**Round robot vacuum cleaner: entry model**

**Who and why**
- People in small homes with hard floors who want daily dust and hair gone without pushing a machine.
- Sold online by our own brand and sent by parcel. Worn brushes, tired batteries and transit damage cause most returns.

**Goals**
- Suction of 500 Pa with the intake shut.
- One hour per charge at about 7 W.
- Holds 50 g of dust, in at least 0.15 litre, and is emptied without tools.
- Drives at 0.15 to 0.25 m/s.
- Cleans along a skirting board on at least one side.
- Turns away at a touch of 3 N from the front, and stops at stairs, on dark floors and in sunlight too.

**Limits**
- At most 80 mm high, to pass under furniture.
- Body at most 300 mm across, flexible bristles not counted.
- At most 1.2 kg.
- Crosses tile joints and flat rug edges of 3 mm. Door sills are not required.

**Charging**
- Any 5 V, 1 A phone charger with a micro-USB B lead (socket mouth about 6.9 x 2 mm).
- Full within 5 hours. No dock, no app.

**Service and shipping**
- The owner can change the battery and any worn brush with one small cross-head screwdriver.
- Survives a 0.8 m drop in its carton with nothing loose.
- Appliance safety to IEC 60335-2-2; battery transport to UN 38.3.

**Volume and cost**
- 100,000 a year.
- Shop price about 40 euros, so at most 14 euros ex works, packed.

---

**What the brief loads**

At 1.0 kg the robot weighs 9.8 N. I design for 30 N on one wheel when it is set down hard, and for 10 N from a hand on an opened lid. A bump at 0.22 m/s carries only 0.5 × 1.0 × 0.22² = 0.024 J; kicks and parcel drops are worse. One hour at 7 W needs 7 Wh.

**Where the volume goes**

| Choice | Taken | Alternative | Why it loses |
|---|---|---|---|
| Pick-up | suction slot and one side brush | driven roller brush | it fits under 80 mm, but another 1.1 W motor gives 7.4 / 8.1 = 0.91 h on one cell |
| Wheel mounting | two rigid wheels and a caster | sprung wheel arms | arms, pivots and springs buy sill climbing, which nobody asked for |
| Wheel motor | 48 mm behind the axle | in line with the axle | 21 mm more per side for the same bin: about 290 wide, with larger mouldings and carton |
| Supply | one 18650 cell | two in series | 5 V cannot charge 8.4 V without a boost converter |
| Bin | lifts out under a lid | rear drawer | its floor seals would be wiped sideways, not pressed |

The bin, 108 x 78 at its floor, sits in the middle between the gearboxes. Fan and wheel motors lie behind the axle, so the battery and main board go in front to keep the caster loaded. Three contacts always touch the floor: wheels 198 apart, and a roller 88 ahead of their axle.

**Air from floor to grille**

Air enters a mouth of 56 x 7.5, rises through a flue in the bin, lifts a rubber flap, passes a screen and pleated filter, then goes down through a duct to the fan and out at the rear. The flap keeps dirt in when the fan stops.

The 54 mm impeller turns at 11,500 rpm, so its tip runs at 32.5 m/s. With backward-curved blades I expect 0.5 × 1.2 × 32.5² = 630 Pa shut off. Flow is estimated at 2.8 l/s, or 6.7 m/s in the mouth. Foam seals the bin's two ports, the filter and the duct.

**Drives from one set of gears**

Each stage is 12 to 36 teeth, module 0.5. Four stages give 81 to 1 for a wheel, three give 27 to 1 for the brush. One pinion, one cluster and one output gear serve all three gearboxes: 14 gears from three moulds.

A loaded motor at 6,700 rpm turns a 50 mm wheel at 83 rpm, or 0.22 m/s.

| Axis | Needs | Has |
|---|---|---|
| Wheel | caster at a 3 mm edge: 4/3 of its load. At 3 N that is 4 N, or 0.05 N m per wheel | 0.045 N m rated, 0.1 peak |
| Brush | 0.06 N on the floor × 0.3 × 0.06 m = 0.001 N m | 0.012 N m rated |
| Fan | about 2.3 mN m at full 3 V (estimate) | 2 mN m rated, so the controller must hold it to 1.2 A; the hardware limit is 1.54 A |

At the wheel's peak the last teeth carry 0.1 / 0.009 = 11 N on a 3.4 face: with a tooth form factor of 0.3, 11 / (3.4 × 0.5 × 0.3) = 22 MPa in acetal. With 30 N on a wheel, the axle's hexagon sees 30 × 8.8 = 264 N mm at its root, about 77 MPa in steel. The hand on the lid makes 10 × 157 = 1,570 N mm at its pivots; hinge and screws are still to be worked out for that.

**Feeling furniture and stairs**

The bumper slides 3 mm on two slotted tongues round two loose guides, which are also the front screw pillars and its stops. Tongues alone would let a blow near the top cock it, so a wing at each end also slides in the seam between base and top shell. Two springs give 1.2 N at full stroke and the switches 0.5 N: 1.7 N plus friction. Either tongue can move alone, so a side blow trips its switch.

Three infrared sensors look down, one ahead of the roller and one ahead of each wheel. The controller compares lamp-on with lamp-off readings, which cancels room light.

**Materials and processes at 100,000 a year**

| Pieces | Material | Process and what it asks |
|---|---|---|
| Base, top shell, deck, lid, bumper, bin, hoods, gear cases and covers, fan housing, hubs, brush cap, buttons, battery door, filter frame, socket insert | ABS | injection moulding; 0.6° draft on most walls, 1° on the bin, 3.5° where mould halves shut on each other |
| Lid hinge and bracket | PA6-GF30 | injection moulding; stiff in thin arms |
| Gears, caster fork, guides, impeller | acetal | injection moulding; low friction |
| Caster roller | PA6 | injection moulding |
| Windows | PC | injection moulding |
| Socket flap | TPE | injection moulding |
| Tyres; bumper strip | NR; EPDM | rubber moulding |
| Intake lip | NR | extruded angle, cut to length |
| Bin flap, seals, felt washer | NR, foam, felt | die cutting |
| Axles | steel C10C | cold heading |
| Bumper springs | stainless 304 | coiling |
| Boards | FR4 | placed and soldered |

Polystyrene would be cheaper for the shells, but it is brittle in a parcel drop. Motors, protected cell with thermistor, tufts, filter, sintered bushes, pins, magnets, switches, sensors, connectors and screws are bought.

**Leads that cross no joint**

Leads to the rear run through clips beside the bin. Lid, bumper and bin carry none. Motors, switches, sensors, panel, charger and battery have different plug types on the main board. The power button works a latch that cuts every drive without the controller.

**Assembly and the owner's screwdriver**

The caster goes into the base from below; sensors, wheel units, hoods, brush gearbox, socket and fan drop in from above. Switches, main board and bin follow. The deck, with lid and buttons, is built into the top shell, which then closes the base. The bumper slides in from the front, and its guides lock it from below. Battery and side brush come last, because they are what the owner changes: two screws for the battery door, one for the brush.

**Check against the brief**

- Suction 500 Pa: to be tested; 630 worked out.
- One hour at 7 W: 7.4 / 7 = 1.06 h with a new cell, with no reserve for ageing, so an 18650 of more than 2.0 Ah must go in and its charging time be worked out anew; to be tested.
- Dust: missed. There is about 0.2 litre before the filter, but only about 0.1 of it lies below the flue's mouth. Lying level, 0.15 would bury the flap and most of the filter, so before release the flue's mouth, filter, bin and lid must all rise; the model still has them too low. The mouth needs 150 cm³ / 52 cm² = 29 mm above the bin's floor and has 18, so it must go up 11. The lid can go up 8.8 at most, which would leave only some 11 of the filter's 27 mm clear of the dust. Still to be worked out are a filter that passes 2.8 l/s up there, and the deck, top shell and bumper round a higher lid. Whether 0.15 then packs in without blocking flap or filter is to be tested. Emptying without tools: met, as the lid opens, the bin lifts out and its cover unsnaps by hand.
- Speed: 0.22 m/s at rated load. Idling at 8,000 rpm the motors would give 0.26, so the controller must trim their voltage; to be tested.
- Skirting: on the left the bristles reach 9 mm past the bumper's side. There is no wall sensor, so the control program must follow walls by the bumper, and how much of a wall gets swept is to be tested.
- Touch of 3 N: to be tested; 1.7 N plus friction.
- Stairs: to be tested. The front sensor is 31 mm ahead of the roller's contact, which leaves 0.14 s; just after reversing, with the caster still swung forward, it is only 15 mm and 0.07 s. The control program is still to be written. No sensor looks for a stair behind the wheels, and a falling robot can hit someone below. So the program must back up only straight over floor it has just crossed, then set off at half speed, briefly below the brief's 0.15 m/s, which the buyer has yet to be asked about, until the caster has swung round: at 0.11 m/s the 15 mm last 0.14 s again. Dark floors and sunlight: not shown. The lenses sit 10.4 above the floor; what a black floor returns there, and whether sun blinds the receivers, must be worked out and tested.
- Height: met, 71.2 of 80 at the finger lift, which leaves 8.8 for the taller bin and lid. Across: met, about 263 of 300 with the socket flap shut. Mass: met on the estimate of 1.0 kg, against 1.2.
- 3 mm edges: rigid parts clear the floor by 4.5 at the caster's fork and by 5 elsewhere; the climb is to be tested, since it exceeds rated wheel torque briefly and needs grip.
- Charging: 2.0 Ah / 0.6 A = 3.3 h plus the final taper; to be tested. Micro-USB B: met, with a mouth of 6.9 x 2.0 and 0.6 A drawn of the charger's 1 A.
- Battery and brush by one screwdriver: met, three screws with the same size 0 cross.
- Carton drop, IEC 60335-2-2 and UN 38.3: to be tested. Magnets hold the lid with only 3.4 N, so the carton, not drawn yet, must keep lid and bin shut.
- 14 euros: not costed; parts, moulds, assembly and packing must be priced before release. One cell, rigid wheels, no roller brush, no encoders and shared gears serve it.

Weak spots I accept: the mouth is narrow and only one side is swept. The bumper's wall covers about 130°, so the rear is blind. In a turn on the spot the bristle tips flick past the caster roller.

Two more stay open. The bumper's flat rib may yield from about 28 N if a kick cannot rock it, so it must be made thicker or wider, and first pieces must be kicked. The left stair sensor must read between passing tufts, 10.5 a second, which the control program has yet to do.

design.py (build123d, millimetres) builds the pieces and their assembly, and ends with product, the parts list, where each made piece names the folder of its shop programs. Its other words: bodies: what moves as one, the first standing still; joins: how the copies of a body hold; joints: a tree, each at 0 in the pose drawn; after: joints that move first; stops: copies that meet at the end of a range; couples: gears, screws, belts and cables; followers: pushed along until they touch; rolls: how it runs on the floor; springs: their two ends; cables: drawn only; order: each copy with the way it comes from, and how far; show: about six seconds of the product at work; along: threaded on before the wire is fixed; bends: pressed aside as the other moves; limbs: a latch, tab or flap that bends as part of its piece; yearly: how many are made in a year; spec: the ratings, loads, sizes and flows of such a product; turn: leaves its place by turning; drives: what moves each axis; tools: tool points with their payload. Part 1 of 3:

FILE: design.py
"""Round robot vacuum: two driven wheels, a caster, one side brush, a fan and a bin under a round lid. The front is -y, its left +x."""
import math

from build123d import *


# Moulding
DRAFT, SHUT_DRAFT = 0.6, 3.5  # the second on the edges of notches, where the mould's halves shut on each other
COVE = 0.8  # radius of inside corners
THIN = 1.6  # inner walls
RIB = 1.2
LEAD = 0.3  # lead-in of holes, seats and shaft ends
PRESS, GLUE = 0.06, 0.15  # interference, and room for glue, on a diameter
PILOT, CLEAR, BOSS_D = 1.75, 2.4, 4.8  # for tapping screws 2.2
PILOT_DEEP, POST_PILOT = 7, 7.2
BIG_PILOT, BIG_CLEAR, BIG_BOSS_D = 2.4, 3.2, 6.4  # for tapping screws 2.9

# Base
BODY_R, SEAM = 121.5, 22
UNDER, FLOOR = 7, 9  # the floor plate's lower and upper face
BASE_FOOT_R, BASE_EDGE = 121.1, 1.5
BASE_INNER_R, BASE_COVE = 119.3, 2
LAP_R, LAP_H, LAP_GAP = 120.3, 2, 0.15  # lap joint with the top shell
GUIDE_X, GUIDE_Y = 30, -106  # the two front pillars are loose guides, which go in through the bumper's tongues
GUIDE_FLANGE_D, GUIDE_RECESS_D, GUIDE_PLAY, GUIDE_TUBE_D = 13.4, 14.4, 0.1, 14.6
GUIDES = [(GUIDE_X, GUIDE_Y), (-GUIDE_X, GUIDE_Y)]
PILLARS = [(s * x, y) for x, y in ((106, -31), (48, 99)) for s in (1, -1)]
PILLAR_TOP, PILLAR_D, PILLAR_BORE, PILLAR_CAP = 46, 9.6, 6.4, 2
FLOOR_RIBS = [(0, 4, 122), (0, 100, 76)]  # x, y, length
FLOOR_RIB_H = 4

# Top shell
WALL_TOP = (120.4, 57.5)  # radius and height, here and in all profiles
CHAMFER_TOP = (117, 61)
SHOULDER = [(106.5, 63.2), (96.2, 64.5)]
SHELL_INSIDE = [(119.25, SEAM + LAP_H + 0.2), (118.25, 56.6, 3), (116, 59), (106.3, 61), (98.8, 62)]
SEAT_Z, SEAT_T, SEAT_R, OPENING_R = 61.5, 2, 96.7, 93  # ledge under the deck
CUP_Z, CUP_D, CUP_BORE, CUP_HOLE = 59.7, 8.4, 5.8, 2.8  # cups in the ledge for the deck's bosses
RIDGE_INNER = [(96, 54), (96.2, 66.6), (97.3, 67.4), (98.1, 67.4)]
RIDGE_FLANK = [(100.6, 65.1), (104.5, 63.3)]
RIDGE_FOOT = (120, 57)
RIDGE_TURN, RIDGE_RUN, RIDGE_DROP = 20.5, 80, 4  # it leaves the deck on a tangent and falls toward the rim
GRILLE_Z, GRILLE_L, GRILLE_H, GRILLE_DEEP = 39, 137, 23, 0.5
SLOT_L, SLOT_H, SLOT_PITCH, ROW_PITCH, SLOT_FROM, SLOT_FIRST = 12, 2, 15, 4, 9.7, 7.2
SLOT_RIM = 0.3  # each slot's edge is eased

# Deck and controls
DECK_R, DECK_T = 96.1, 2.2
WELL_R, WELL_TOP, WELL_FLOOR = 74.5, 69, 63.5
DECK_EDGE = (94.8, 67.6)
DECK_SCREWS = [(s * x, y) for x, y in ((80, -29), (58, 62)) for s in (1, -1)]
COLLAR_FOOT = 54  # collar round the bin
SCOOP_Y, SCOOP_R, SCOOP_FLOOR = 66, 32.5, 63.8
PANEL_R, PANEL_HALF, PANEL_DEEP = (77.3, 93.5), 42.4, 0.4
KEY_R, KEY_X, KEY_PROUD, KEY_PLAY, KEY_CUT = (82.5, 92.3), (23, 40), 0.9, 0.25, 3
KEY_FLANGE_Z, KEY_FLOAT, KEY_STEM_D = 63.9, 0.4, 2.6  # a button lies on its switch, with this much room under the deck
KEY_AT = (31.5, -80.8)  # the switch under each button
WINDOW_R, WINDOW_HALF, WINDOW_Z, WINDOW_PROUD, WINDOW_NOTCH = (83.2, 89.4), 22.4, 67.2, 0.7, 0.6
LIGHTS, LIGHT_D, LIGHT_FOOT = [(7, -86), (-7, -86)], 3, 62  # light pipes

# Lid
LID_R, LID_UNDER, LID_TOP = 74, 66.4, 70
LID_PLATE = 65.3  # underside below the inlay
INLAY_R, INLAY_Z, INLAY_EDGE, INLAY_GAP, INLAY_NOTCH_R = 62, 68, 69.5, 0.35, 24
GATE_POCKET = (8, 0.9)  # diameter and depth: takes the stub of the gate under the inlay's middle
LIFT_Y, LIFT_R, LIFT_TOP, LIFT_T = 79.5, 54, 71.5, 2.6  # arched finger lift
PIVOT_Y, PIVOT_Z, PIVOT_D, PIVOT_X, PIVOT_PLAY = -83, 62, 5, 19.5, 0.3
ARM_X, ARM_R, LEG_W, BIGHT_FILLET = (11.5, 15.5), (13.5, 20), 5.2, 1.5  # gooseneck arms
KNEE, TOE_FROM, TOE_TIP = (-4, -4.8), 11, -16.5  # front edge of an arm from its pivot, and the toe that stops the open lid
HINGE_FOOT_Y, HINGE_FOOT_T, HINGE_RIB_H, HINGE_SEAT_Z = -48, 2, 6, 60.5
HINGE_SCREWS = [(s * 8.3, y) for y in (-65.5, -52) for s in (1, -1)]
BRACKET_Z, BRACKET_T, BRACKET_HALF, BRACKET_Y, CHEEK_X = 53.5, 2, 24.8, (-76.8, -62, -45.2), (15.9, 18.9)
BRACKET_SCREWS = [(s * 22, y) for y in (-74, -51) for s in (1, -1)]
LID_OPEN = 100
MAGNET_AT, MAGNET_D, MAGNET_H = (0, 53), 5, 2  # the pair pulls with 3.4 N and the bin's gaskets push back with 1.5, so a finger lifts the lid with 2.2 N
LID_PADS, PAD_GAP = [(46, 0), (-46, 0)], 0.1  # hold the bin down on its gaskets

# Bumper
BUMPER_OUTSIDE = [(101, 68.8), (126.5, 64.2), (130, 60.5), (131.3, 36.3), (137.6, 32.2), (138.2, 31), (138.6, 14)]
BUMPER_INSIDE = [(101, 66.7), (125.5, 62.3), (128, 59.7), (129.3, 35.1), (135.8, 30.8), (136.8, 13)]
FLANGE_R, FLANGE_Y, FLANGE_TIP_R = 106, 3, 2.5  # the flange's inner edge is centred behind the middle, and ends in two round tips
BUMPER_END = 93.2  # its ends run beside the ridges, this far from the centre
STRIP_Z, STRIP_T = (19.5, 26.5), 1.5
TRAVEL, ROCK = 3, 2.85  # both tongues give to a blow from the front, one to a blow from the side
TONGUE_W, TONGUE_END, TONGUE_Z, TONGUE_T = 18, -97.5, 22.1, 2.9
TONGUE_FLARE = 3.5  # each tongue is wider beside its slot
WING_X, WING_Y, WING_W = 101, -54, 18  # a wing at each end slides on the base's rim, 65 behind the tongues' roots, so a high blow can't cock the bumper
WING_NOTCH = (3.6, 7.5)  # a kick on the bumper's end is taken by the end of the wing's notch
STIFFENER_R, TIE_Y = 129.5, -125.5  # a flat rib behind the strip ties tongues and wings together, and is wider between the tongues
SPRING_X, SPRING_Y, SPRING_Z = 45, (-108, -92), 23.4
SPRING_D, SPRING_WIRE, SPRING_COILS, SPRING_FREE, SPRING_TAB = 5, 0.3, 9, 21, (3.65, 6)  # each spring grips its tab
HOLD_RIBS = [s * (GUIDE_X + d) for s in (1, -1) for d in (-7.7, 7.7)]  # ribs over and under the tongues
SWITCH_X, SWITCH_Y, SWITCH_Z = 26, -86.7, 20.2  # a tongue takes its lever from 10.8 to 7.8 off the holes; the switch trips between 9.6 and 8

# Charging socket
INSERT_W, INSERT_Z, INSERT_Y, INSERT_RECESS = 16.6, (17.5, 48), (119, 121.2), 1
USB_Z, USB_W, USB_H, USB_L, USB_SHELL = 31, 7.5, 2.6, 5, 0.3  # micro-USB B receptacle; it hangs under its board, and so lies wide side down
USB_MOUTH, USB_TONGUE, USB_TONGUE_Z = 119.65, (5, 0.6), -0.4
LOBE_D, LOBE_W, LOBE_H = 14, 10.5, 26
SHELF_HALF, SHELF_Y, SHELF_T = 15, (107, 116), 1.6
SOCKET_SCREWS = [(11, 111.5), (-11, 111.5)]
FLAP_L, FLAP_H, FLAP_T, FLAP_TETHER, FLAP_TETHER_T = 16, 11, 1.3, (31, 35), 0.8
FLAP_PAD_H, FLAP_GRIP, BUNG_L = 8, 0.3, 2.4  # the pad is larger than the recess by FLAP_GRIP, and holds the flap shut

# Gearing, module 0.5
MODULE, SMALL_TEETH, BIG_TEETH, SHIFT, BACKLASH = 0.5, 12, 36, 0.25, 0.1
STAGE = MODULE * (SMALL_TEETH + BIG_TEETH) / 2
RATIO = BIG_TEETH / SMALL_TEETH
BIG_W, CLUSTER_W, STEP = 3, 7, 3.6  # each stage lies one STEP further from the motor
WEB_R, WEB_T = (4, 6.9), 1.8
PINION_Z, PINION_W = 3, 6  # its bore is blind, and stops on the shaft's end
PIN_D, PIN_L, PIN_BOSS_D, PIN_PLAY, END_PLAY = 2, 12, 4.2, 0.15, 0.2
PIN_SLIP, BUSH_PRESS, HEX_PLAY = 0.03, 0.02, 0.06  # ABS that is wet with grease bears little lasting strain: pins and hexagons slip in, and the bushes are only just tight
BUSH_BORE, BUSH_D, BUSH_L = 4, 8, 4  # sintered bush 4 x 8 x 4
AXLE_D, AXLE_FROM, AXLE_HEX, AXLE_COLLAR_D = 3.95, 2.2, 3.2, 4.8
AXLE_TAP, AXLE_DRILL, HUB_FLOOR, HUB_RECESS_D = (2, 3.4), (1.6, 4.2), 1.5, 4.8  # diameter and depth: an M2 screw holds each hub
OUTPUT_HUB_D, OUTPUT_W, OUTPUT_FACE = 7, 5, 3.4  # its teeth bear under 30 MPa at the drive's peak
CASE_R, CASE_WALL, COVER_T, COVER_BOSS_D, COVER_BOSS_H = 12.7, 1.5, 1.8, 11.2, 5.2
LUG = 10.5  # screw lugs, on the diagonals
EAR_OUT, EAR_Z, EAR_T, EAR_W, EAR_WEB = 17.5, 14, 3, 8, 1.8

# Motors: round cans of 24.4 with two M2 holes
MOTOR_D, MOTOR_CAP, MOTOR_TABS, MOTOR_TAB_X = 24.4, 2.5, 2.5, 8
MOTOR_BOSS_D, MOTOR_BOSS_H, MOTOR_SCREW_X, SHAFT_D, SHAFT_L = 6, 1.2, 8.5, 2, 8
WHEEL_MOTOR_L, BRUSH_MOTOR_L, FAN_MOTOR_L = 18.5, 12.3, 22.6
KNURL_Z, KNURL_FLUTES = (3, 7.5), 10  # the knurl stands 0.1 proud of the shaft, and is drawn flush

# Wheels
WHEEL_STAGES, WHEEL_D, WHEEL_W, WHEEL_X, AXLE_Y = 4, 50, 14, 99, 10
AXLE_Z = WHEEL_D / 2
DRIVE_X = 65  # the wheel motor's face
RIM_D, RIM_FROM, HUB_D, HUB_L, WHEEL_HEX_L, SPOKES = 44, 1.8, 7.4, 10, 7, 6
BEAD_D, BEAD_W = 45.8, 1.6  # ring round the rim, which keeps the tyre on
TREADS, TREAD_W, TREAD_DEEP, TYRE_EDGE, TYRE_STRETCH = 24, 2.2, 1, 0.8, 1.6
HOOD_Z, HOOD_R, HOOD_W, HOOD_WALL, HOOD_SCREW_Y = 15.4, 27, 16.8, 1.5, 32.5

# Caster
CASTER_Y, TRAIL, ROLLER_D, ROLLER_W = -86, 8, 15, 8
FORK_R, FORK_TOP, FORK_GAP, FORK_W, FORK_HOLE = 13.2, 17.4, 8.8, 12.8, 2.25
FORK_BOSS_D, THRUST_D, THRUST_Z = 6.2, 4.5, 20.3  # the robot rests on a narrow ring round the stem
STEM_D, STEM_L, STEM_Z, STEM_PLAY, TOWER_TOP = 3, 22, 14, 0.15, 34.2
CASTER_ROOM_R = (16.3, 13.9)  # at the floor plate and at the roof
E_CLIP_BORE, E_CLIP_D, E_CLIP_T, E_CLIP_Z = 2.3, 6, 0.6, 34.6  # E-clip, DIN 6799

# Side brush
BRUSH_AT, BRUSH_R, TUFTS, TUFT_TURN = (70, -78), 63, 5, -18
BRISTLE_D, BRISTLE_PITCH, BRISTLE_ROWS, BRISTLE_FILES = 0.25, 0.31, 5, 9
TUFT_BOW, TUFT_SPREAD, TUFT_STRAY, TUFT_CLUMP = -8.5, 7, 3.5, 0.45  # degrees: a tuft bows a little and fans out to each side, its outermost bristles stray further, and neighbours cling together
TUFT_RAGGED, TUFT_FLARE = 3, 0.5  # the bristles' lengths differ by so much; the share of its spread that a tuft has where it meets the floor
BRISTLE_SLOPE = 25  # straight when free, the bristles point down at this angle; the floor bends them flat, and they press on it with 0.06 N in all
BRUSH_STAGES, BRUSH_SEAT = 3, 18.5
BRUSH_WELL_R, BRUSH_WELL_Z = (14.2, 11.6), 11.4  # the hub is sunk in the base
STAR_R, STAR_Z, STAR_TOP, CAP_Z = 10.6, (6.6, 10.2), 13.4, 5  # hub, and the bevelled cap under it
ROOT_W, ROOT_L, ROOT_HEAD, ROOT_T = 3.4, 3.7, (1.5, 4.6), 2  # a tuft's root has a head, which the hub holds behind
BRUSH_HEX_L = 4.7
FELT_D, FELT_HOLE, FELT_T = 10.4, 4.2, 2  # squeezed to 1.7

# Bin and air way
BIN_W, BIN_Y, BIN_Z, BIN_CORNER, BIN_WALL, BIN_DRAFT = 108, (-40, 38), (20.3, 60), 6, 1.5, 1
CATCH_X, CATCH_Y, CATCH_W, CATCH_Z, CATCH_RAMP = 55.8, 9, 8, 48, 3  # a catch on each end of the bin, off its middle, so that the bin passes the deck one way only
LOOP_X, LOOP_W, LOOP_Z, LOOP_PLAY, COVER_LIP = (54.9, 56.4), 15, 45.6, 0.3, 2.5  # the cover's loops, which snap under the catches
TAB_X, TAB_Z = 59.6, 42.6  # each loop flares into a thumb tab
INTAKE_Y, INTAKE_W, INTAKE_L, MOUTH = -29, 44, 7, (56, 7.5)  # the fan's 2.8 l/s rise at 6.7 m/s in the mouth and at 9 m/s in the flue
NOZZLE_Z, NOZZLE_WALL, NOZZLE_RAMP = 5, 2.4, 4
GATE_PIP, GATE_PIP_D = (0, -10), 3.8  # behind the nozzle, where the base is fed
CHIMNEY_TOP, FLUE_L, FLAP_LAND = 40, 7.4, 3
BIN_FLAP, BIN_FLAP_R, BIN_FLAP_Y, BIN_FLAP_ROOT = (48, 12, 0.3), 1, -29.5, -32.6  # latex sheet, thin enough for the air to lift
OUTLET_Y, OUTLET = 29.5, (42, 8)
GASKET_Z, GASKET_T, PORT_R = 17.6, 4, 2  # soft foam of square section, squeezed by 1.3
FILTER_Y, FILTER_DEEP, PLEATS, SCREEN = 16, 8, 24, (12, 4)
FILTER_PLAY, SEAL_INSET, SEAL_FROM = 0.25, 2.5, 1.5  # the filter frame floats in a ring of foam, squeezed by 1.25
GROOVE_REACH, FILTER_KEY_X, FILTER_KEY_H = (3.4, 6.4), 49, 2  # the keys on the screen's face pass the front ribs of the grooves, but not the rear ones
GRIP, GRIP_Y = (40, 13, 9), (-15, 5)  # finger pockets in the cover
BIN_GUIDES_Y, BIN_STOP_X, GUIDE_TOP, BIN_LEAD = (26, -18), 40, 45, (2, 6)  # ribs on all four sides lead the bin in
CLIP_X, CLIP_W, CLIP_FLOOR = 60, 4.4, 38
LIP_L, LIP_T, LIP_EDGE, LIP_FLANGE = 72, 1.2, 0.5, 4  # it lies against the nozzle's rear wall and wipes the floor
DUCT_W, DUCT_Y, DUCT_R, DUCT_TOP, DUCT_GASKET = 44, (24.5, 88), 4, 14, 3  # the duct's wall sinks 1 into its gasket

# Fan
FAN_Y, FAN_SEAT, SCROLL_TOP, FAN_MOTOR_Z = 74, 16, 29, 32.6
SCROLL_R, SCROLL_GROWTH, TONGUE_ANGLE, TONGUE_R, SCROLL_MOUTH = (29, 37), 1.8, 55, 3, 29  # the outlet is 20 wide
FAN_SCREWS, FAN_POST_Z, FAN_LUG_D = [(-30.6, 18.4), (-28.2, -24.2), (30.6, -25.4)], 27, 8.8
IMPELLER_D, EYE_D, BLADES, BLADE_SWEEP, WELD_GROOVE = 54, 22, 9, 55, 0.3
NECK_D, NECK_Z, NECK_GAP = (21, 23.4), 16.1, 0.4  # the shroud's neck runs in the scroll's eye, against leakage
SHROUD_Z, BLADE_Z, BACK_Z, IMPELLER_HUB_Z = 18.4, 19.6, (26.8, 28.2), (23.4, 30)

# Battery: one 18650 cell with its protection board
PACK_D, PACK_L, PACK_X = 19, 69, -32.2
BAY_X, BAY_Y, BAY, BAY_Z, BAY_ROOF = -12, -56.5, (110, 20), (8.6, 29), 1.8
BAY_WINDOW, BATTERY_PLUG = (30, 16), (23, BAY_Y)  # the plug hangs under the main board, in 40 mm of free bay, where two fingers reach it
DOOR, DOOR_SCREW_X, DOOR_CUP_D, DOOR_CUP_Z, CELL_PAD = (130, 22.6), 60.3, 7.2, 10.6, (44, 8, 2)
DOOR_RECESS = (130.6, 23.6)  # with room for what the gate leaves on the door's edge

# Boards
PCB, BOARD_CORNER = 1.6, 0.8
MAIN_HALF, MAIN_Y, MAIN_Z, MAIN_CORNER = 52, (-96, -46), 37, 6
MAIN_SCREWS = [(47, -84), (-47, -84), (41.5, BAY_Y), (-41.5, BAY_Y)]
MAIN_PLUGS = {  # kind, x, y, turn
    "left wheel": ("Plug 2-way", 48, -50, 90), "charge": ("Charge plug", 48, -57.8, 90), "brush": ("Plug 2-way", 48, -65.6, 90), "left bump": ("Switch plug", 48, -72.5, 90),
    "right wheel": ("Plug 2-way", -48, -50, 90), "fan": ("Plug 2-way", -48, -57.5, 90), "right bump": ("Switch plug", -48, -72.5, 90),
    "left drop": ("Plug 3-way", 34, -92, 0), "front drop": ("Plug 3-way", 0, -92, 0), "right drop": ("Plug 3-way", -34, -92, 0), "panel": ("Plug 5-way", -33, -50, 0)}
KEYBOARD_HALF, KEYBOARD_Y, KEYBOARD_TOP, KEYBOARD_CORNER = 52, (-97, -66), 59.3, 12
KEYBOARD_SCREWS, KEYBOARD_PLUG = [(47, -71), (-47, -71), (0, -90)], (35, -70.5)
SOCKET_PLUG = (0, 110)
DROP_R, DROP_ANGLES, DROP_BOARD, DROP_SCREW_X, DROP_PLUG_X = 109, (62, 0, -62), (28, 12), -9, 10
DROP_BODY, DROP_LENS_X, DROP_CLIP_Y, DROP_CLIP_HOLE = (10.2, 5.8, 7), 2.75, 1.9, 2.5  # TCRT5000
PANE, PANE_T, PANE_SUNK, BAFFLE = (3.6, 4.6), 1, 1.7, 1.2  # lamp and receiver have a window each, with a wall of the base between them
DROP_Z = 17.4
JST = {"ZH": (1.5, 3.5, 5.6, 3), "PH": (2, 4.5, 8, 3.9), "XH": (2.5, 5.75, 9.8, 4.9)}  # pitch, width, height, and length beyond the row of pins
PLUG_KINDS = {  # series and ways: motors, switches, sensors, panel, charge lead and battery each have a kind of their own on the main board
    "Plug 2-way": ("PH", 2), "Plug 3-way": ("PH", 3), "Plug 5-way": ("PH", 5), "Switch plug": ("ZH", 2), "Charge plug": ("XH", 2), "Battery plug": ("XH", 3)}

# Leads
WIRE_D, BATTERY_WIRE_D, BEND = 1, 1.3, 3.4  # 26 and 22 AWG; the bend radius is in diameters
LEADS_Z, LEAD_PITCH, PANEL_LEADS_Y, PANEL_LEADS_Z = 50.4, 1.2, -60.5, 45.8

# Tactile switch 6 x 6 x 4.3
TACT_W, TACT_H, TACT_BODY_H, TACT_KNOB_D, TACT_SPAN, TACT_LEGS, TACT_TRAVEL = 6, 4.3, 3.5, 3.5, 9, 4.5, 0.25

# Lever microswitch 20 x 10
MICRO_L, MICRO_H, MICRO_T, MICRO_BELOW, MICRO_PITCH, MICRO_HOLE = 19.8, 10.2, 6.4, 2.9, 9.5, 2.35
MICRO_HINGE, MICRO_REACH, MICRO_LIFT, MICRO_WIDE, MICRO_SWING = (-8.6, 7.6), 16, 10.9, 3.6, 11.4
MICRO_PLUNGER_X, MICRO_TABS, MICRO_TAB_L = -2.5, (-8, 0.8, 8), 6.4


def tan(angle):
    return math.tan(math.radians(angle))


def polar(r, angle):
    return r * math.cos(math.radians(angle)), r * math.sin(math.radians(angle))


def depth(stages):
    """From the motor's face to the rim of a gear case."""
    return stages * STEP + OUTPUT_W + END_PLAY


def mirrored(half):
    return [*half, *[(-x, y) for x, y in half[::-1]]]


# Places that follow from the sizes
UP, DOWN = (Align.CENTER, Align.CENTER, Align.MIN), (Align.CENTER, Align.CENTER, Align.MAX)
ADD, CUT, KEEP = Mode.ADD, Mode.SUBTRACT, Mode.INTERSECT
ORIGIN = [(0, 0)]
SIDES = (1, -1)
BIN_L, BIN_MID = BIN_Y[1] - BIN_Y[0], sum(BIN_Y) / 2
SOCKET_Z = USB_Z + USB_H / 2
SHELF_Z = SOCKET_Z - SHELF_T
EARS = [-EAR_OUT, WHEEL_STAGES * STAGE + EAR_OUT]
WHEEL_LUGS = [(x, s * LUG) for x in (-LUG, WHEEL_STAGES * STAGE + LUG) for s in SIDES]
BRUSH_LUGS = [(-LUG, -LUG), *((BRUSH_STAGES * STAGE + LUG, s * LUG) for s in SIDES)]
BRUSH_SCREWS = [(BRUSH_AT[0] + y, BRUSH_AT[1] + x) for x, y in BRUSH_LUGS]
DRIVE_SCREWS = [(s * (DRIVE_X + EAR_Z), AXLE_Y + x) for s in SIDES for x in EARS]
HOOD_SCREWS = [(s * WHEEL_X, AXLE_Y + t * HOOD_SCREW_Y) for s in SIDES for t in SIDES]
DOOR_SCREWS = [(BAY_X + s * DOOR_SCREW_X, BAY_Y) for s in SIDES]
SWITCH_SCREWS = [(s * (SWITCH_X + MICRO_PITCH / 2), SWITCH_Y) for s in SIDES]
SWITCH_PINS = [(s * (SWITCH_X - MICRO_PITCH / 2), SWITCH_Y) for s in SIDES]
DROPS = [Rot(0, 0, a) * Pos(0, -DROP_R) for a in DROP_ANGLES]
DROP_SCREWS = [tuple((p * Pos(DROP_SCREW_X, 0)).position)[:2] for p in DROPS]
DROP_CLIPS = [(0, s * DROP_CLIP_Y) for s in SIDES]
PANES = [Pos(s * DROP_LENS_X, 0) for s in SIDES]
LIP_Y = INTAKE_Y + MOUTH[1] / 2 + NOZZLE_WALL + 0.1
LIP_SECTION = [(0, 0), (LIP_EDGE, 0), (LIP_T, UNDER), (LIP_T, FLOOR), (LIP_FLANGE, FLOOR), (LIP_FLANGE, FLOOR + LIP_T), (0, FLOOR + LIP_T)]
GUIDE_SEAT = UNDER + THIN
GUIDE_ROOT_D = PILLAR_D + 2 * (PILLAR_TOP - GUIDE_SEAT) * tan(DRAFT)
SHELL_SCREWS = GUIDES + PILLARS
WHEEL_SHOULDER = depth(WHEEL_STAGES) + COVER_BOSS_H + 0.4
BRUSH_MOTOR_Z = BRUSH_SEAT + COVER_T + depth(BRUSH_STAGES)
BRUSH_SHOULDER = BRUSH_MOTOR_Z - STAR_TOP
AXLE_ENDS = [WHEEL_SHOULDER + WHEEL_HEX_L, WHEEL_SHOULDER + WHEEL_HEX_L, BRUSH_SHOULDER + BRUSH_HEX_L]
BEAD_Z = RIM_FROM + (WHEEL_W - BEAD_W) / 2
BIN_RIM_X = BIN_W / 2 + (BIN_Z[1] - BIN_Z[0]) * tan(BIN_DRAFT)
DUCT_L, DUCT_MID = DUCT_Y[1] - DUCT_Y[0], sum(DUCT_Y) / 2
INTAKE_PORT, OUTLET_PORT = (INTAKE_W, INTAKE_L, PORT_R, GASKET_T), (*OUTLET, PORT_R, GASKET_T)
DUCT_PORT = (DUCT_W + THIN - DUCT_GASKET, DUCT_L + THIN - DUCT_GASKET, DUCT_R + (THIN - DUCT_GASKET) / 2, DUCT_GASKET)
FAN_POSTS = [(x, FAN_Y + y) for x, y in FAN_SCREWS]
FILTER_H = BIN_Z[1] - COVER_LIP - BIN_Z[0] - BIN_WALL - 2 * FILTER_PLAY
FILTER_W = BIN_W - 2 * BIN_WALL - 2 * FILTER_PLAY
MAIN_OUTLINE = mirrored([(MAIN_HALF - MAIN_CORNER, MAIN_Y[0]), (MAIN_HALF, MAIN_Y[0] + MAIN_CORNER), (MAIN_HALF, MAIN_Y[1])])
KEYBOARD_OUTLINE = mirrored([(KEYBOARD_HALF - KEYBOARD_CORNER, KEYBOARD_Y[0]), (KEYBOARD_HALF, KEYBOARD_Y[0] + KEYBOARD_CORNER), (KEYBOARD_HALF, KEYBOARD_Y[1]),
                             (BRACKET_HALF + 0.5, KEYBOARD_Y[1]), (BRACKET_HALF + 0.5, BRACKET_Y[0] - 0.5), (PIVOT_X + 0.8, BRACKET_Y[0] - 0.5),
                             (PIVOT_X + 0.8, PIVOT_Y - 5), (ARM_X[0] - 0.8, PIVOT_Y - 5), (ARM_X[0] - 0.8, PIVOT_Y + 5)])
SOCKET_OUTLINE = mirrored([(SHELF_HALF, SHELF_Y[0]), (SHELF_HALF, SHELF_Y[1]), (USB_W / 2 + 2.5, SHELF_Y[1]), (USB_W / 2 + 2.5, INSERT_Y[0] - 0.15)])
DROP_OUTLINE = mirrored([(DROP_BOARD[0] / 2, -DROP_BOARD[1] / 2), (DROP_BOARD[0] / 2, DROP_BOARD[1] / 2)])


# Features


def rect(w, l, spots=ORIGIN, r=0, turn=0):
    with BuildSketch() as outline:
        with Locations(*spots):
            RectangleRounded(w, l, r, rotation=turn) if r else Rectangle(w, l, rotation=turn)
    return outline.sketch


def shape(points):
    with BuildSketch() as outline:
        Polygon(*points, align=None)
    return outline.sketch


def pad(outline, z0, z1, mode=ADD, draft=DRAFT, foot=0, tip=0):
    """The outline at z0, raised or sunk to z1, toward which it narrows; foot is the radius at its root, tip that round its far end."""
    with BuildPart() as raised:
        extrude(outline, abs(z1 - z0), taper=draft)
        if tip:
            fillet(raised.edges().group_by(Axis.Z)[-1], tip)
        if foot:
            extrude(offset(outline, foot + LEAD, mode=Mode.PRIVATE), -LEAD)
            fillet([edge for face in raised.faces() for root in face.inner_wires() for edge in root.edges()], foot)
    add((raised.part if z1 > z0 else raised.part.mirror(Plane.XY)).moved(Pos(0, 0, z0)), mode=mode)


def funnel(low, z0, high, z1, mode=ADD):
    """From one outline at z0 to another at z1."""
    with BuildPart() as lofted:
        loft([Pos(0, 0, z0) * low, Pos(0, 0, z1) * high], ruled=True)
    add(lofted.part, mode=mode)


def turned(profile, mode=ADD, spots=ORIGIN):
    """A body of revolution through (radius, height) points; a pair of points in brackets is an arc through the first to the second."""
    with BuildPart() as body:
        revolve(Plane.XZ * section(profile), Axis.Z)
    with Locations(*spots):
        add(body.part, mode=mode)


def section(profile):
    """A third number at a corner is its radius."""
    corners = [step[1] if isinstance(step, list) else step for step in profile]
    with BuildSketch() as outline:
        with BuildLine():
            for here, step, there in zip(corners, (*profile[1:], profile[0]), (*corners[1:], corners[0])):
                ThreePointArc(here[:2], step[0], there[:2]) if isinstance(step, list) else Line(here[:2], there[:2])
        make_face()
        for x, y, radius in (corner for corner in corners if len(corner) == 3):
            fillet(outline.vertices().sort_by_distance((x, y, 0))[0], radius)
    return outline.sketch


def boss(spots, d, root, tip, mode=ADD, draft=DRAFT, foot=0):
    """A round boss or core, d across at its tip; foot is the radius at its root."""
    r, sunk = d / 2 + abs(tip - root) * tan(draft), root + math.copysign(LEAD, root - tip)
    start = [(0, sunk), (r + foot + LEAD, sunk), (r + foot + LEAD, root), (r, root, foot)] if foot else [(0, root), (r, root)]
    turned([*start, (d / 2, tip), (0, tip)], mode, spots)


def bore(spots, d, mouth, floor, mode=CUT, draft=0):
    """A hole with a lead-in at its mouth."""
    end = d / 2 - abs(floor - mouth) * tan(draft)
    turned([(0, mouth), (d / 2 + LEAD, mouth), (d / 2, mouth + math.copysign(LEAD, floor - mouth)), (end, floor), (0, floor)], mode, spots)


def screw_boss(spots, root, tip, deep=PILOT_DEEP):
    boss(spots, BOSS_D, root, tip)
    bore(spots, PILOT, tip, tip + math.copysign(deep, root - tip))


def hub_seat(mouth, floor, back, turn=0):
    """Takes the hexagon of an axle down to a floor, behind which the head of its screw is sunk."""
    way = math.copysign(1, floor - mouth)
    with BuildSketch() as hexagon:
        RegularPolygon((AXLE_HEX + HEX_PLAY) / 2, 6, major_radius=False, rotation=turn)
    pad(hexagon.sketch, mouth, floor, CUT, 0)
    turned([(0, mouth), (AXLE_HEX / 2 + LEAD, mouth), (0, mouth + way * (AXLE_HEX / 2 + LEAD))], CUT)
    boss(ORIGIN, AXLE_TAP[0] + 0.2, back, floor, CUT, 0)
    boss(ORIGIN, HUB_RECESS_D, back, floor + way * HUB_FLOOR, CUT)


# Top shell


def shell_wall(inset=0):
    """The cone of the top shell's wall."""
    lean = (BODY_R - WALL_TOP[0]) / (WALL_TOP[1] - SEAM)
    return [(0, SEAM), (BODY_R - inset, SEAM), (BODY_R - inset - lean * (LID_TOP - SEAM), LID_TOP), (0, LID_TOP)]


def shell_room():
    lap, wall, chamfer_top, middle, inner = SHELL_INSIDE
    with BuildPart() as room:
        turned([(0, SEAM), (LAP_R + LAP_GAP, SEAM), (LAP_R + LAP_GAP - 0.05, lap[1], COVE / 2), lap, wall, chamfer_top, [middle, (*inner, COVE)],
                (inner[0] - 0.1, SEAT_Z - SEAT_T), (0, SEAT_Z - SEAT_T)])
    return room.part


def tongue_notches(draft=SHUT_DRAFT):
    """Let the bumper's tongues, springs and wings in from the front."""
    inner, outer, top = GUIDE_X - TONGUE_W / 2 - TONGUE_FLARE - 1.2, SPRING_X + SPRING_D / 2 + 2.4, TONGUE_Z + TONGUE_T + 0.2
    wing_x, wing_y = WING_X - WING_NOTCH[0], WING_Y + WING_NOTCH[1]
    with BuildPart() as notches:
        pad(rect(outer - inner, 26, [(s * (inner + outer) / 2, GUIDE_Y - 5) for s in SIDES]), SEAM, top, draft=draft)
        pad(spring_ways(), SEAM, SPRING_Z + SPRING_D / 2 + 0.6, draft=draft)
        pad(rect(20, 32, [(s * (wing_x + 10), wing_y - 16) for s in SIDES]), SEAM, top, draft=draft)
    return notches.part


def spring_ways():
    return rect(SPRING_D + 2.4, 12, [(s * SPRING_X, SPRING_Y[0] - 3) for s in SIDES])


def grille_slots(grow=0):
    """Five staggered rows on each side of the socket; the innermost slots are cut short."""
    with BuildSketch() as slots:
        for row in range(-2, 3):
            for k in range(4):
                middle = SLOT_FIRST + (k + row % 2 / 2) * SLOT_PITCH
                start, end = max(middle - SLOT_L / 2, SLOT_FROM), middle + SLOT_L / 2
                with Locations(*[(s * (start + end) / 2, GRILLE_Z + row * ROW_PITCH) for s in SIDES]):
                    SlotOverall(end - start + 2 * grow, SLOT_H + 2 * grow)
    return slots.sketch


def make_top_shell():
    ridge = Plane.XZ * section([*RIDGE_INNER, RIDGE_FLANK, RIDGE_FOOT, (RIDGE_FOOT[0], RIDGE_INNER[0][1])])
    ridge = ridge.rotate(Axis.Z, RIDGE_TURN)
    run = Vector(*polar(RIDGE_RUN, RIDGE_TURN - 90), -RIDGE_DROP)
    past = tuple(2 * w - c for w, c in zip(WALL_TOP, CHAMFER_TOP))
    with BuildPart() as ridges:
        tangent = extrude(ridge, run.length, dir=run)
        mirror(tangent, Plane.YZ)
        revolve(ridge, Axis.Z, 180 - 2 * RIDGE_TURN)
    with BuildPart() as recess:
        with BuildSketch(Plane.XZ.offset(-OPENING_R)):
            with Locations((0, GRILLE_Z)):
                SlotOverall(GRILLE_L, GRILLE_H)
        extrude(amount=-BODY_R / 4)
        turned(shell_wall(GRILLE_DEEP), CUT)
    with BuildPart() as rims:
        extrude(Plane.XZ.offset(-OPENING_R) * grille_slots(SLOT_RIM), -BODY_R / 4)
        turned(shell_wall(GRILLE_DEEP + SLOT_RIM), CUT)
    with BuildPart() as room:
        add(shell_room())
        pad(rect(RIB + 0.6, 16, [(x, 7 - math.sqrt((SHELL_INSIDE[0][0] + 0.4) ** 2 - x * x)) for x in HOLD_RIBS]), SEAT_Z, SEAM + 1, CUT)
    with BuildPart() as shell:
        turned([(0, SEAM), (past[0], SEAM), past, CHAMFER_TOP, SHOULDER, (0, SHOULDER[1][1])])
        add(ridges.part)
        turned(shell_wall(), KEEP)
        add(room.part, mode=CUT)
        extrude(Plane.XZ.offset(-OPENING_R) * grille_slots(), -BODY_R / 4, mode=CUT)
        turned([(0, LID_TOP), (SEAT_R + 0.1, LID_TOP), (SEAT_R, SEAT_Z, SEAT_R - DECK_R - 0.1), (0, SEAT_Z)], CUT)
        with BuildSketch() as opening:
            Circle(OPENING_R)
            for x, y in DECK_SCREWS:
                with Locations((x, y)):
                    SlotCenterPoint((x / 10, y / 10), (0, 0), CUP_D + 0.4, mode=CUT)
        pad(opening.sketch, SEAT_Z - SEAT_T, SEAT_Z, CUT, 0)
        boss(DECK_SCREWS, CUP_D, SEAT_Z - SEAT_T, CUP_Z - SEAT_T)
        bore(DECK_SCREWS, CUP_BORE, SEAT_Z, CUP_Z)
        bore(DECK_SCREWS, CUP_HOLE, CUP_Z - SEAT_T, CUP_Z)
        boss(SHELL_SCREWS, BIG_BOSS_D - 0.4, SEAT_Z, PILLAR_TOP)
        bore(SHELL_SCREWS, BIG_PILOT, PILLAR_TOP, SEAT_Z - SEAT_T, draft=DRAFT)
        add(tongue_notches(), mode=CUT)
        add(recess.part, mode=CUT)
        add(rims.part, mode=CUT)
        pad(rect(INSERT_W + 0.6, 8, [(0, BODY_R - 2)]), SEAM, INSERT_Z[1] + 0.15, CUT)
    return shell.part


# Deck and controls


def deck_top(lift):
    """All that lies under the deck's sloping face, which is moved up by lift."""
    slope = (WELL_TOP - DECK_EDGE[1]) / (DECK_EDGE[0] - WELL_R)
    return [(0, COLLAR_FOOT), (DECK_R, COLLAR_FOOT), (DECK_R, WELL_TOP + lift - slope * (DECK_R - WELL_R)), (WELL_R, WELL_TOP + lift), (0, WELL_TOP + lift)]


def band(radii, x0, x1, grow=0, corner=0):
    """A stretch of a ring at the front of the deck."""
    with BuildSketch() as outline:
        Circle(radii[1] + grow)
        Circle(radii[0] - grow, mode=CUT)
        with Locations(((x0 + x1) / 2, -DECK_R / 2)):
            Rectangle(x1 - x0 + 2 * grow, DECK_R, mode=KEEP)
        if corner:
            fillet(outline.vertices(), corner + grow)
    return outline.sketch


def key_outline(grow=0):
    with BuildSketch() as outline:
        add(band(KEY_R, *KEY_X, grow))
        chamfer(outline.vertices().sort_by(Axis.Y)[0], KEY_CUT)
        fillet(outline.vertices(), 1.2 + grow)
    return outline.sketch


def bin_outline(z, grow=0):
    grow += (z - BIN_Z[0]) * tan(BIN_DRAFT)
    return rect(BIN_W + 2 * grow, BIN_L + 2 * grow, [(0, BIN_MID)], BIN_CORNER + grow)


def well_outline(z, grow):
    """Round the bin and the loops of its cover, which key it."""
    with BuildSketch() as outline:
        add(bin_outline(z, grow))
        add(rect(2 * (TAB_X + grow), LOOP_W + 2 * grow + 0.4, [(0, CATCH_Y)], 0.3 + grow / 2))
        fillet(outline.vertices().filter_by_position(Axis.Y, CATCH_Y - LOOP_W, CATCH_Y + LOOP_W).sort_by_distance((0, CATCH_Y, 0))[:4], 2 * COVE)
    return outline.sketch


def bin_opening():
    with BuildPart() as opening:
        pad(well_outline(WELL_FLOOR, 0.6), WELL_FLOOR, COLLAR_FOOT, draft=BIN_DRAFT)
    return opening.part


def hinge_slot():
    y0, y1 = PIVOT_Y + 4.2, HINGE_FOOT_Y + 1.3
    with BuildPart() as slot:
        pad(rect(2 * ARM_X[1] + 1.5, y1 - y0, [(0, (y0 + y1) / 2)]), SEAT_Z, WELL_TOP, draft=SHUT_DRAFT)
        turned(deck_top(-THIN), KEEP)
    return slot.part


def finger_scoop(wall=0):
    with Locations((0, SCOOP_Y, SCOOP_FLOOR + SCOOP_R)):
        Sphere(SCOOP_R + wall, mode=CUT)


def deck_room():
    """The hollow ring under the deck."""
    skirt, well = DECK_R - 2.1, WELL_R + 2.1
    with BuildPart() as room:
        turned([(well, SEAT_Z), (skirt, SEAT_Z), (skirt - 0.1, WELL_TOP), (well + 0.1, WELL_TOP)])
        turned(deck_top(-DECK_T), KEEP)
        fillet(room.faces().sort_by(Axis.Z)[-1].edges().filter_by(GeomType.CIRCLE), COVE)
        finger_scoop(SEAT_T)
    return room.part


def make_deck():
    edge = DECK_EDGE
    with BuildPart() as panel:
        pad(band(PANEL_R, -PANEL_HALF, PANEL_HALF, corner=2), WELL_FLOOR, LID_TOP, draft=0)
        turned(deck_top(-PANEL_DEEP), CUT)
    with BuildPart() as deck:
        turned([(0, SEAT_Z), (DECK_R, SEAT_Z), (DECK_R - 0.1, edge[1] - 1.4), [(DECK_R - 0.5, edge[1] - 0.45), edge], (WELL_R, WELL_TOP), (0, WELL_TOP)])
        add(deck_room(), mode=CUT)
        turned([(0, WELL_FLOOR), (WELL_R - 0.1, WELL_FLOOR, COVE), (WELL_R, WELL_TOP - 0.5), (WELL_R + 0.6, WELL_TOP + 0.1), (0, WELL_TOP + 0.1)], CUT)
        finger_scoop()
        pad(well_outline(SEAT_Z, 2.3), SEAT_Z, COLLAR_FOOT, draft=BIN_DRAFT, foot=COVE)
        add(bin_opening(), mode=CUT)
        add(hinge_slot(), mode=CUT)
        screw_boss(DECK_SCREWS, LID_UNDER + 0.4, CUP_Z)
        screw_boss(KEYBOARD_SCREWS, LID_UNDER + 0.1, KEYBOARD_TOP)
        boss(BRACKET_SCREWS[:2], BOSS_D, LID_UNDER + 0.6, BRACKET_Z + BRACKET_T)
        bore(BRACKET_SCREWS[:2], PILOT + 0.05, BRACKET_Z + BRACKET_T, LID_UNDER, draft=DRAFT)
        screw_boss(BRACKET_SCREWS[2:], SEAT_Z, BRACKET_Z + BRACKET_T)
        bearings = [(s * (CHEEK_X[0] + PIVOT_X) / 2, PIVOT_Y) for s in SIDES]
        pad(rect(PIVOT_X - CHEEK_X[0], PIVOT_D + 4.6, bearings), LID_UNDER + 0.4, SEAT_Z)
        r, mouth = (PIVOT_D + PIVOT_PLAY) / 2, SEAT_Z - PIVOT_Z
        seat = section([(-r - 0.1, mouth), (r + 0.1, mouth), (r, 0), [(0, r), (-r, 0)]])
        extrude(Plane.YZ * Pos(PIVOT_Y, PIVOT_Z) * seat, PIVOT_X + 1, both=True, mode=CUT)
        boss([MAGNET_AT], MAGNET_D + 3, SEAT_Z, WELL_FLOOR - MAGNET_H - 1.3)
        bore([MAGNET_AT], MAGNET_D + GLUE, WELL_FLOOR, WELL_FLOOR - MAGNET_H - 0.1)
        add(panel.part, mode=CUT)
        for outline in (key_outline(KEY_PLAY), key_outline(KEY_PLAY).mirror(Plane.YZ)):
            extrude(Pos(0, 0, KEY_FLANGE_Z) * outline, LID_TOP - KEY_FLANGE_Z, dir=(0, 0, 1), mode=CUT)
        pad(band(WINDOW_R, -WINDOW_HALF, WINDOW_HALF, 0.1, 0.5), WINDOW_Z, LID_TOP, CUT, 0)
        bore(LIGHTS, LIGHT_D + GLUE, WINDOW_Z, KEY_FLANGE_Z)
    return deck.part


def make_mode_button():
    with BuildPart() as room:
        pad(band(KEY_R, KEY_X[0] + 1, KEY_X[1], -1.3), KEY_FLANGE_Z, LID_TOP, draft=1)
        turned(deck_top(KEY_PROUD - 1.5), KEEP)
    with BuildPart() as flange:
        pad(band((KEY_R[0] - 1, KEY_R[1] + 0.9), KEY_X[0] - 1.2, KEY_X[1] + 1.2, corner=1), KEY_FLANGE_Z, WELL_TOP - DECK_T)
        turned(deck_top(-DECK_T - KEY_FLOAT), KEEP)
    with BuildPart() as button:
        pad(key_outline(), KEY_FLANGE_Z + 1, LID_TOP + 1, draft=1)
        turned(deck_top(KEY_PROUD), KEEP)
        chamfer(button.faces().sort_by(Axis.Z)[-1].edges(), 0.35)
        add(flange.part)
        add(room.part, mode=CUT)
        boss([KEY_AT], KEY_STEM_D, INLAY_Z, KEYBOARD_TOP + TACT_H)
    return button.part


def make_power_button():
    with BuildPart() as button:
        mirror(make_mode_button(), Plane.YZ)
    return button.part


def make_light_window():
    with BuildPart() as notch:
        pad(rect(WINDOW_NOTCH, 10, [(0, -sum(WINDOW_R) / 2)]), WINDOW_Z, LID_TOP, draft=0)
        turned(deck_top(WINDOW_PROUD - 0.4), CUT)
    with BuildPart() as window:
        pad(band(WINDOW_R, -WINDOW_HALF, WINDOW_HALF, corner=0.5), WINDOW_Z, LID_TOP, draft=0)
        turned(deck_top(WINDOW_PROUD), KEEP)
        add(notch.part, mode=CUT)
        grip = WINDOW_Z - 1.6
        turned([(0, WINDOW_Z), (LIGHT_D / 2, WINDOW_Z), (LIGHT_D / 2, grip), (LIGHT_D / 2 - LEAD, LIGHT_FOOT), (0, LIGHT_FOOT)], spots=LIGHTS)
    return window.part


# Lid


def inlay_outline(grow=0):
    with BuildSketch() as outline:
        Circle(INLAY_R + grow)
        with Locations((0, LIFT_Y)):
            Circle(INLAY_NOTCH_R - grow, mode=CUT)
        fillet(outline.vertices().group_by(Axis.Y)[-1], 5 + grow)
    return outline.sketch


def lift_ball(sink, mode):
    with Locations(Location((0, LIFT_Y, LIFT_TOP - LIFT_R - sink), (0, 90, 0))):
        Sphere(LIFT_R, mode=mode)


def make_lid():
    with BuildPart() as arch:
        lift_ball(0, ADD)
        boss(ORIGIN, 2 * LID_R - 0.6, WELL_TOP - 0.5, LIFT_TOP, KEEP, 3)
    with BuildPart() as lid:
        turned([(0, LID_PLATE), (INLAY_R, LID_PLATE), (INLAY_R + 3, LID_UNDER), (LID_R - 1.8, LID_UNDER), (LID_R, WELL_TOP - 0.7),
                (LID_R - 0.05, WELL_TOP - 0.3), (LID_R - 0.6, WELL_TOP + 0.1), (INLAY_R, INLAY_EDGE), (0, INLAY_EDGE)])
        add(arch.part)
        lift_ball(LIFT_T, CUT)
        pad(inlay_outline(INLAY_GAP), INLAY_Z, LID_TOP, CUT, 0)
        boss(ORIGIN, GATE_POCKET[0], INLAY_Z, INLAY_Z - GATE_POCKET[1], CUT, 60)
        screw_boss(HINGE_SCREWS, LID_UNDER + 0.2, HINGE_SEAT_Z, 6.55)
        boss([MAGNET_AT], MAGNET_D + 2.6, LID_UNDER, WELL_FLOOR)
        bore([MAGNET_AT], MAGNET_D + GLUE, WELL_FLOOR, WELL_FLOOR + MAGNET_H + 0.1)
        boss(LID_PADS, 7, LID_PLATE, BIN_Z[1] + BIN_WALL + PAD_GAP)
        boss(LID_PADS, 4, BIN_Z[1] + BIN_WALL + PAD_GAP, LID_PLATE, CUT)
    return lid.part


def make_lid_inlay():
    crown_r = INLAY_R ** 2 / (2 * (LID_TOP - INLAY_EDGE))
    with BuildPart() as inlay:
        pad(inlay_outline(), INLAY_Z, LID_TOP + 1, draft=0)
        with Locations(Location((0, 0, LID_TOP - crown_r), (90, 0, 0))):
            Sphere(crown_r, mode=KEEP)
    return inlay.part


def toe_outline():
    """From the pivot, with the lid shut: the toe's face, which lies flat under the bracket when the lid is open, then its tip."""
    drop, outer = BRACKET_Z - PIVOT_Z, ARM_R[1]
    heel, sole = (tuple(Vector(u, drop).rotate(Axis.Z, -LID_OPEN))[:2] for u in (TOE_FROM, math.sqrt(outer ** 2 - drop ** 2)))
    return [heel, sole, (TOE_TIP + 0.1, -math.sqrt(outer ** 2 - TOE_TIP ** 2)), (TOE_TIP, heel[1])]


def hinge_bights():
    """The room between each arm's leg and its foot, and over its toe."""
    across, r, leg = Plane.YZ * Pos(PIVOT_Y, PIVOT_Z), ARM_R[0], LEG_W / 2
    (heel, _, _, tip), knee = toe_outline(), leg + r * tan(SHUT_DRAFT)
    with BuildSketch() as bight:
        add(section([(leg, 0), (knee, -math.sqrt(r * r - knee ** 2)), [polar(r, -40), (r, 0)]]))
        fillet(bight.vertices().sort_by(Axis.Y)[0], BIGHT_FILLET)
    with BuildPart() as bights:
        extrude(across * bight.sketch, ARM_X[1] + 1, both=True)
        extrude(across * shape([(-leg, 0), (tip[0] - 1.5, 0), (tip[0] - 1, tip[1]), heel, KNEE]), PIVOT_X + 1, both=True)
    return bights.part

def make_lid_hinge():
    across, outer = Plane.YZ * Pos(PIVOT_Y, PIVOT_Z), ARM_R[1]
    foot_from = PIVOT_Y + ARM_R[0]
    heel, sole, *tip = toe_outline()
    with BuildPart() as hinge:
        extrude(across * section([(-LEG_W / 2, 0), KNEE, heel, *tip[::-1], sole, [polar(outer, -60), (outer, 0)]]), ARM_X[1], both=True)
        pad(rect(2 * ARM_X[1] + 1, HINGE_FOOT_Y - foot_from, [(0, (HINGE_FOOT_Y + foot_from) / 2)]), PIVOT_Z, PIVOT_Z - HINGE_RIB_H)
        pad(rect(ARM_X[1] - ARM_X[0], 4 * outer, [(s * sum(ARM_X) / 2, PIVOT_Y) for s in SIDES]), PIVOT_Z, PIVOT_Z - outer - 1, KEEP)
        pad(rect(2 * ARM_X[1], HINGE_FOOT_Y - foot_from + 1, [(0, (HINGE_FOOT_Y + foot_from - 1) / 2)]), PIVOT_Z, PIVOT_Z - HINGE_FOOT_T)
        boss(HINGE_SCREWS, BOSS_D + 2.8, PIVOT_Z, HINGE_SEAT_Z - HINGE_FOOT_T)
        with BuildPart(mode=Mode.PRIVATE) as pivot:
            with BuildSketch(Plane.YZ.offset(ARM_X[0])):
                with Locations((PIVOT_Y, PIVOT_Z)):
                    Circle(PIVOT_D / 2)
            extrude(amount=PIVOT_X - ARM_X[0])
            chamfer(pivot.edges().group_by(Axis.X)[-1], LEAD)
            extrude(Pos(ARM_X[0] + 1, 0) * across * shape([heel, sole, *tip]), PIVOT_X - ARM_X[0] - 1, dir=(1, 0, 0))
        add([pivot.part, pivot.part.mirror(Plane.YZ)])
        add(hinge_bights(), mode=CUT)
        boss(HINGE_SCREWS, BOSS_D + 0.3, PIVOT_Z, HINGE_SEAT_Z, CUT)
        bore(HINGE_SCREWS, CLEAR, HINGE_SEAT_Z - HINGE_FOOT_T, HINGE_SEAT_Z)
    return hinge.part


def make_hinge_bracket():
    """Its cheeks close the seats of the pivots and take the toes; its floor shuts the slot under the hinge's foot."""
    (wing, front, rear), (inner, outer), nose = BRACKET_Y, CHEEK_X, PIVOT_Y - PIVOT_D / 2 - 1.8
    with BuildPart() as bracket:
        pad(shape(mirrored([(inner + 1, front), (inner + 1, wing), (BRACKET_HALF, wing), (BRACKET_HALF, rear)])), BRACKET_Z, BRACKET_Z + BRACKET_T, draft=0)
        pad(shape(mirrored([(inner, rear - THIN), (inner, nose), (outer, nose), (outer, rear)])), BRACKET_Z, SEAT_Z)
        with Locations(Location((0, PIVOT_Y, PIVOT_Z), (0, 90, 0))):
            Cylinder((PIVOT_D + PIVOT_PLAY) / 2, 2 * BRACKET_HALF, mode=CUT)
        bore(BRACKET_SCREWS, CLEAR, BRACKET_Z + BRACKET_T, BRACKET_Z)
    return bracket.part


# Bumper


def bumper_room():
    top, flange, bevel, wall, ledge, foot = BUMPER_INSIDE
    with BuildPart() as room:
        turned([(0, top[1]), top, (*flange, 2 * COVE), (*bevel, 2 * COVE), wall, (*ledge, 2 * COVE), foot, (0, foot[1])])
    return room.part


def bumper_plan():
    """What lies between the bumper's two ends."""
    x = lambda y: BUMPER_END / polar(1, RIDGE_TURN)[0] - y * tan(RIDGE_TURN)
    return shape([(s * x(y), y) for s, y in ((1, -150), (1, 0), (-1, 0), (-1, -150))])


def flange_plan():
    """The same outside the flange's inner edge, with round tips."""
    with BuildSketch() as outline:
        add(bumper_plan())
        with Locations((0, FLANGE_Y)):
            Circle(FLANGE_R - 0.8, mode=CUT)
        fillet(outline.vertices().group_by(Axis.Y)[-1], FLANGE_TIP_R)
    return outline.sketch


def over_tongues():
    """The room over the tongues and wings, whose top falls toward the rear for draft."""
    front, rear, top = -BUMPER_OUTSIDE[-1][0], WING_Y + 1, TONGUE_Z + TONGUE_T
    low = top - (rear - front) * tan(DRAFT)
    with BuildPart() as room:
        extrude(Plane.YZ * shape([(front, top), (rear, low), (-front, low), (-front, LID_TOP), (front, LID_TOP)]), -front, both=True)
    return room.part


def make_bumper():
    inner, outer, side = GUIDE_X - TONGUE_W / 2, GUIDE_X + TONGUE_W / 2, SPRING_X + SPRING_D / 2 + 1
    front, seat, (tab_w, tab_l) = -BUMPER_OUTSIDE[-1][0], SPRING_Y[0], SPRING_TAB
    pillar = PILLAR_D + 2 * (PILLAR_TOP - TONGUE_Z) * tan(DRAFT)
    with BuildSketch() as plan:
        add(bumper_plan())
        Circle(STIFFENER_R, mode=CUT)
        add(rect(-2 * front, -2 * WING_Y), mode=CUT)
        Polygon((inner - TONGUE_FLARE, GUIDE_Y), (inner - TONGUE_FLARE, TIE_Y), (0, TIE_Y), (0, front), (side, front), (side, seat), (SPRING_X + tab_w / 2, seat), (SPRING_X + tab_w / 2, seat + tab_l - 1),
                (SPRING_X + tab_w / 2 - 0.6, seat + tab_l), (SPRING_X - tab_w / 2 + 0.6, seat + tab_l), (SPRING_X - tab_w / 2, seat + tab_l - 1),
                (SPRING_X - tab_w / 2, seat), (outer, seat), (outer, TONGUE_END), (inner, TONGUE_END), align=None)
        fillet(plan.vertices().sort_by_distance((inner - TONGUE_FLARE, TIE_Y, 0))[0], TONGUE_FLARE)
        with Locations((GUIDE_X, GUIDE_Y - TRAVEL / 2)):
            SlotOverall(pillar + TRAVEL + 0.04, pillar + 0.6, rotation=90, mode=CUT)
        Polygon((WING_X, front), (WING_X + WING_W, front), (WING_X + WING_W, WING_Y), (WING_X + 1.5, WING_Y), (WING_X, WING_Y - 1.5), align=None)
        mirror(about=Plane.YZ)
        Circle(BUMPER_INSIDE[-1][0] + 0.6, mode=KEEP)
    with BuildPart() as tongues:
        pad(plan.sketch, TONGUE_Z, TONGUE_Z + TONGUE_T, draft=0)
        add(over_tongues(), mode=CUT)
    with BuildPart() as extent:
        pad(flange_plan(), BUMPER_OUTSIDE[-1][1] - 1, LID_TOP)
        boss(ORIGIN, 2 * FLANGE_R, SEAM, SEAT_Z / 2)  # the tongues reach in under the flange's edge
    with BuildPart() as bumper:
        turned([*BUMPER_OUTSIDE, (BUMPER_OUTSIDE[0][0], BUMPER_OUTSIDE[-1][1])])
        turned([(0, SEAT_Z), (FLANGE_R - 0.1, SEAT_Z), (FLANGE_R, DECK_EDGE[1] - 0.3), (FLANGE_R + 2.5, LID_TOP), (0, LID_TOP)], CUT, [(0, FLANGE_Y)])
        add(bumper_room(), mode=CUT)
        add(tongues.part)
        skirt = [edge for edge in bumper.edges().filter_by_position(Axis.Z, TONGUE_Z - 0.1, TONGUE_Z + TONGUE_T) if edge.length > WING_W
                 and all(math.hypot(*tuple(edge @ t)[:2]) > BUMPER_INSIDE[-2][0] for t in (0, 0.5, 1))]
        fillet(skirt, COVE)
        add(extent.part, mode=KEEP)
    return bumper.part


def make_bumper_guide():
    """A hollow pillar: its flange draws the base to the top shell, and its shank stops the bumper both ways."""
    with BuildPart() as guide:
        boss(ORIGIN, PILLAR_D, GUIDE_SEAT, PILLAR_TOP)
        chamfer(guide.edges().group_by(Axis.Z)[-1], 1)
        boss(ORIGIN, GUIDE_FLANGE_D, UNDER, GUIDE_SEAT)
        boss(ORIGIN, PILLAR_BORE, UNDER, PILLAR_TOP - PILLAR_CAP, CUT)
        bore(ORIGIN, BIG_CLEAR, PILLAR_TOP, PILLAR_TOP - PILLAR_CAP)
    return guide.part


def skirt_r(z):
    (r1, z1), (r0, z0) = BUMPER_OUTSIDE[-2:]
    return r0 + (r1 - r0) * (z - z0) / (z1 - z0)


def make_bumper_strip():
    low, high = STRIP_Z
    with BuildPart() as strip:
        turned([(skirt_r(low), low), (skirt_r(low) + STRIP_T - LEAD, low), (skirt_r(low) + STRIP_T, low + LEAD),
                (skirt_r(high) + STRIP_T, high - LEAD), (skirt_r(high) + STRIP_T - LEAD, high), (skirt_r(high), high)])
        pad(bumper_plan(), BUMPER_OUTSIDE[-1][1] - 1, LID_TOP, KEEP)
    return strip.part


def make_bumper_spring():
    with BuildPart() as spring:
        Cylinder(SPRING_D / 2, SPRING_Y[1] - SPRING_Y[0], align=UP)
        Cylinder(SPRING_D / 2 - SPRING_WIRE, SPRING_Y[1] - SPRING_Y[0], align=UP, mode=CUT)
    return spring.part


# Charging socket


def usb_outline(grow=0):
    """Micro-USB B shell, wide side down."""
    w, h, bevel = USB_W / 2 + grow, USB_H / 2 + grow, 1 + grow / 2
    return shape([(w, -h), (w, h - bevel), (w - bevel, h), (-w + bevel, h), (-w, h - bevel), (-w, -h)])


def insert_openings():
    """The lobed recess, the socket's hole and the notch for the flap's tether."""
    back, face = INSERT_Y
    at = lambda y: Plane.XZ.offset(-y) * Pos(0, USB_Z)
    with BuildSketch() as lobes:
        SlotOverall(LOBE_H, LOBE_W, rotation=90)
        Circle(LOBE_D / 2)
    tether = rect(2, FLAP_TETHER[1] - FLAP_TETHER[0], [(INSERT_W / 2 - FLAP_TETHER_T + 1, sum(FLAP_TETHER) / 2 - USB_Z)])
    with BuildPart() as openings:
        extrude(at(face - INSERT_RECESS) * lobes.sketch, -INSERT_RECESS)
        extrude(at(back) * usb_outline(0.3), back - face)
        extrude(at(back) * tether, back - face)
    return openings.part


def make_socket_insert():
    back, face = INSERT_Y
    plate = rect(INSERT_W, face - back, [(0, (back + face) / 2)])
    with BuildPart() as insert:
        pad(plate, SHELF_Z, INSERT_Z[1])
        pad(plate, SHELF_Z, INSERT_Z[0])
        with BuildSketch() as shelf:
            add(rect(2 * SHELF_HALF, SHELF_Y[1] - SHELF_Y[0], [(0, sum(SHELF_Y) / 2)], 1.5))
            add(rect(INSERT_W - 2, 7, [(0, SHELF_Y[1])]))
            add(rect(USB_W + 1.5, 30, [(0, SHELF_Y[1])]), mode=CUT)  # room for the socket and the plug's pins
        pad(shelf.sketch, SHELF_Z, SOCKET_Z, draft=0)
        bore(SOCKET_SCREWS, CLEAR, SOCKET_Z, SHELF_Z)
        add(insert_openings(), mode=CUT)
    return insert.part
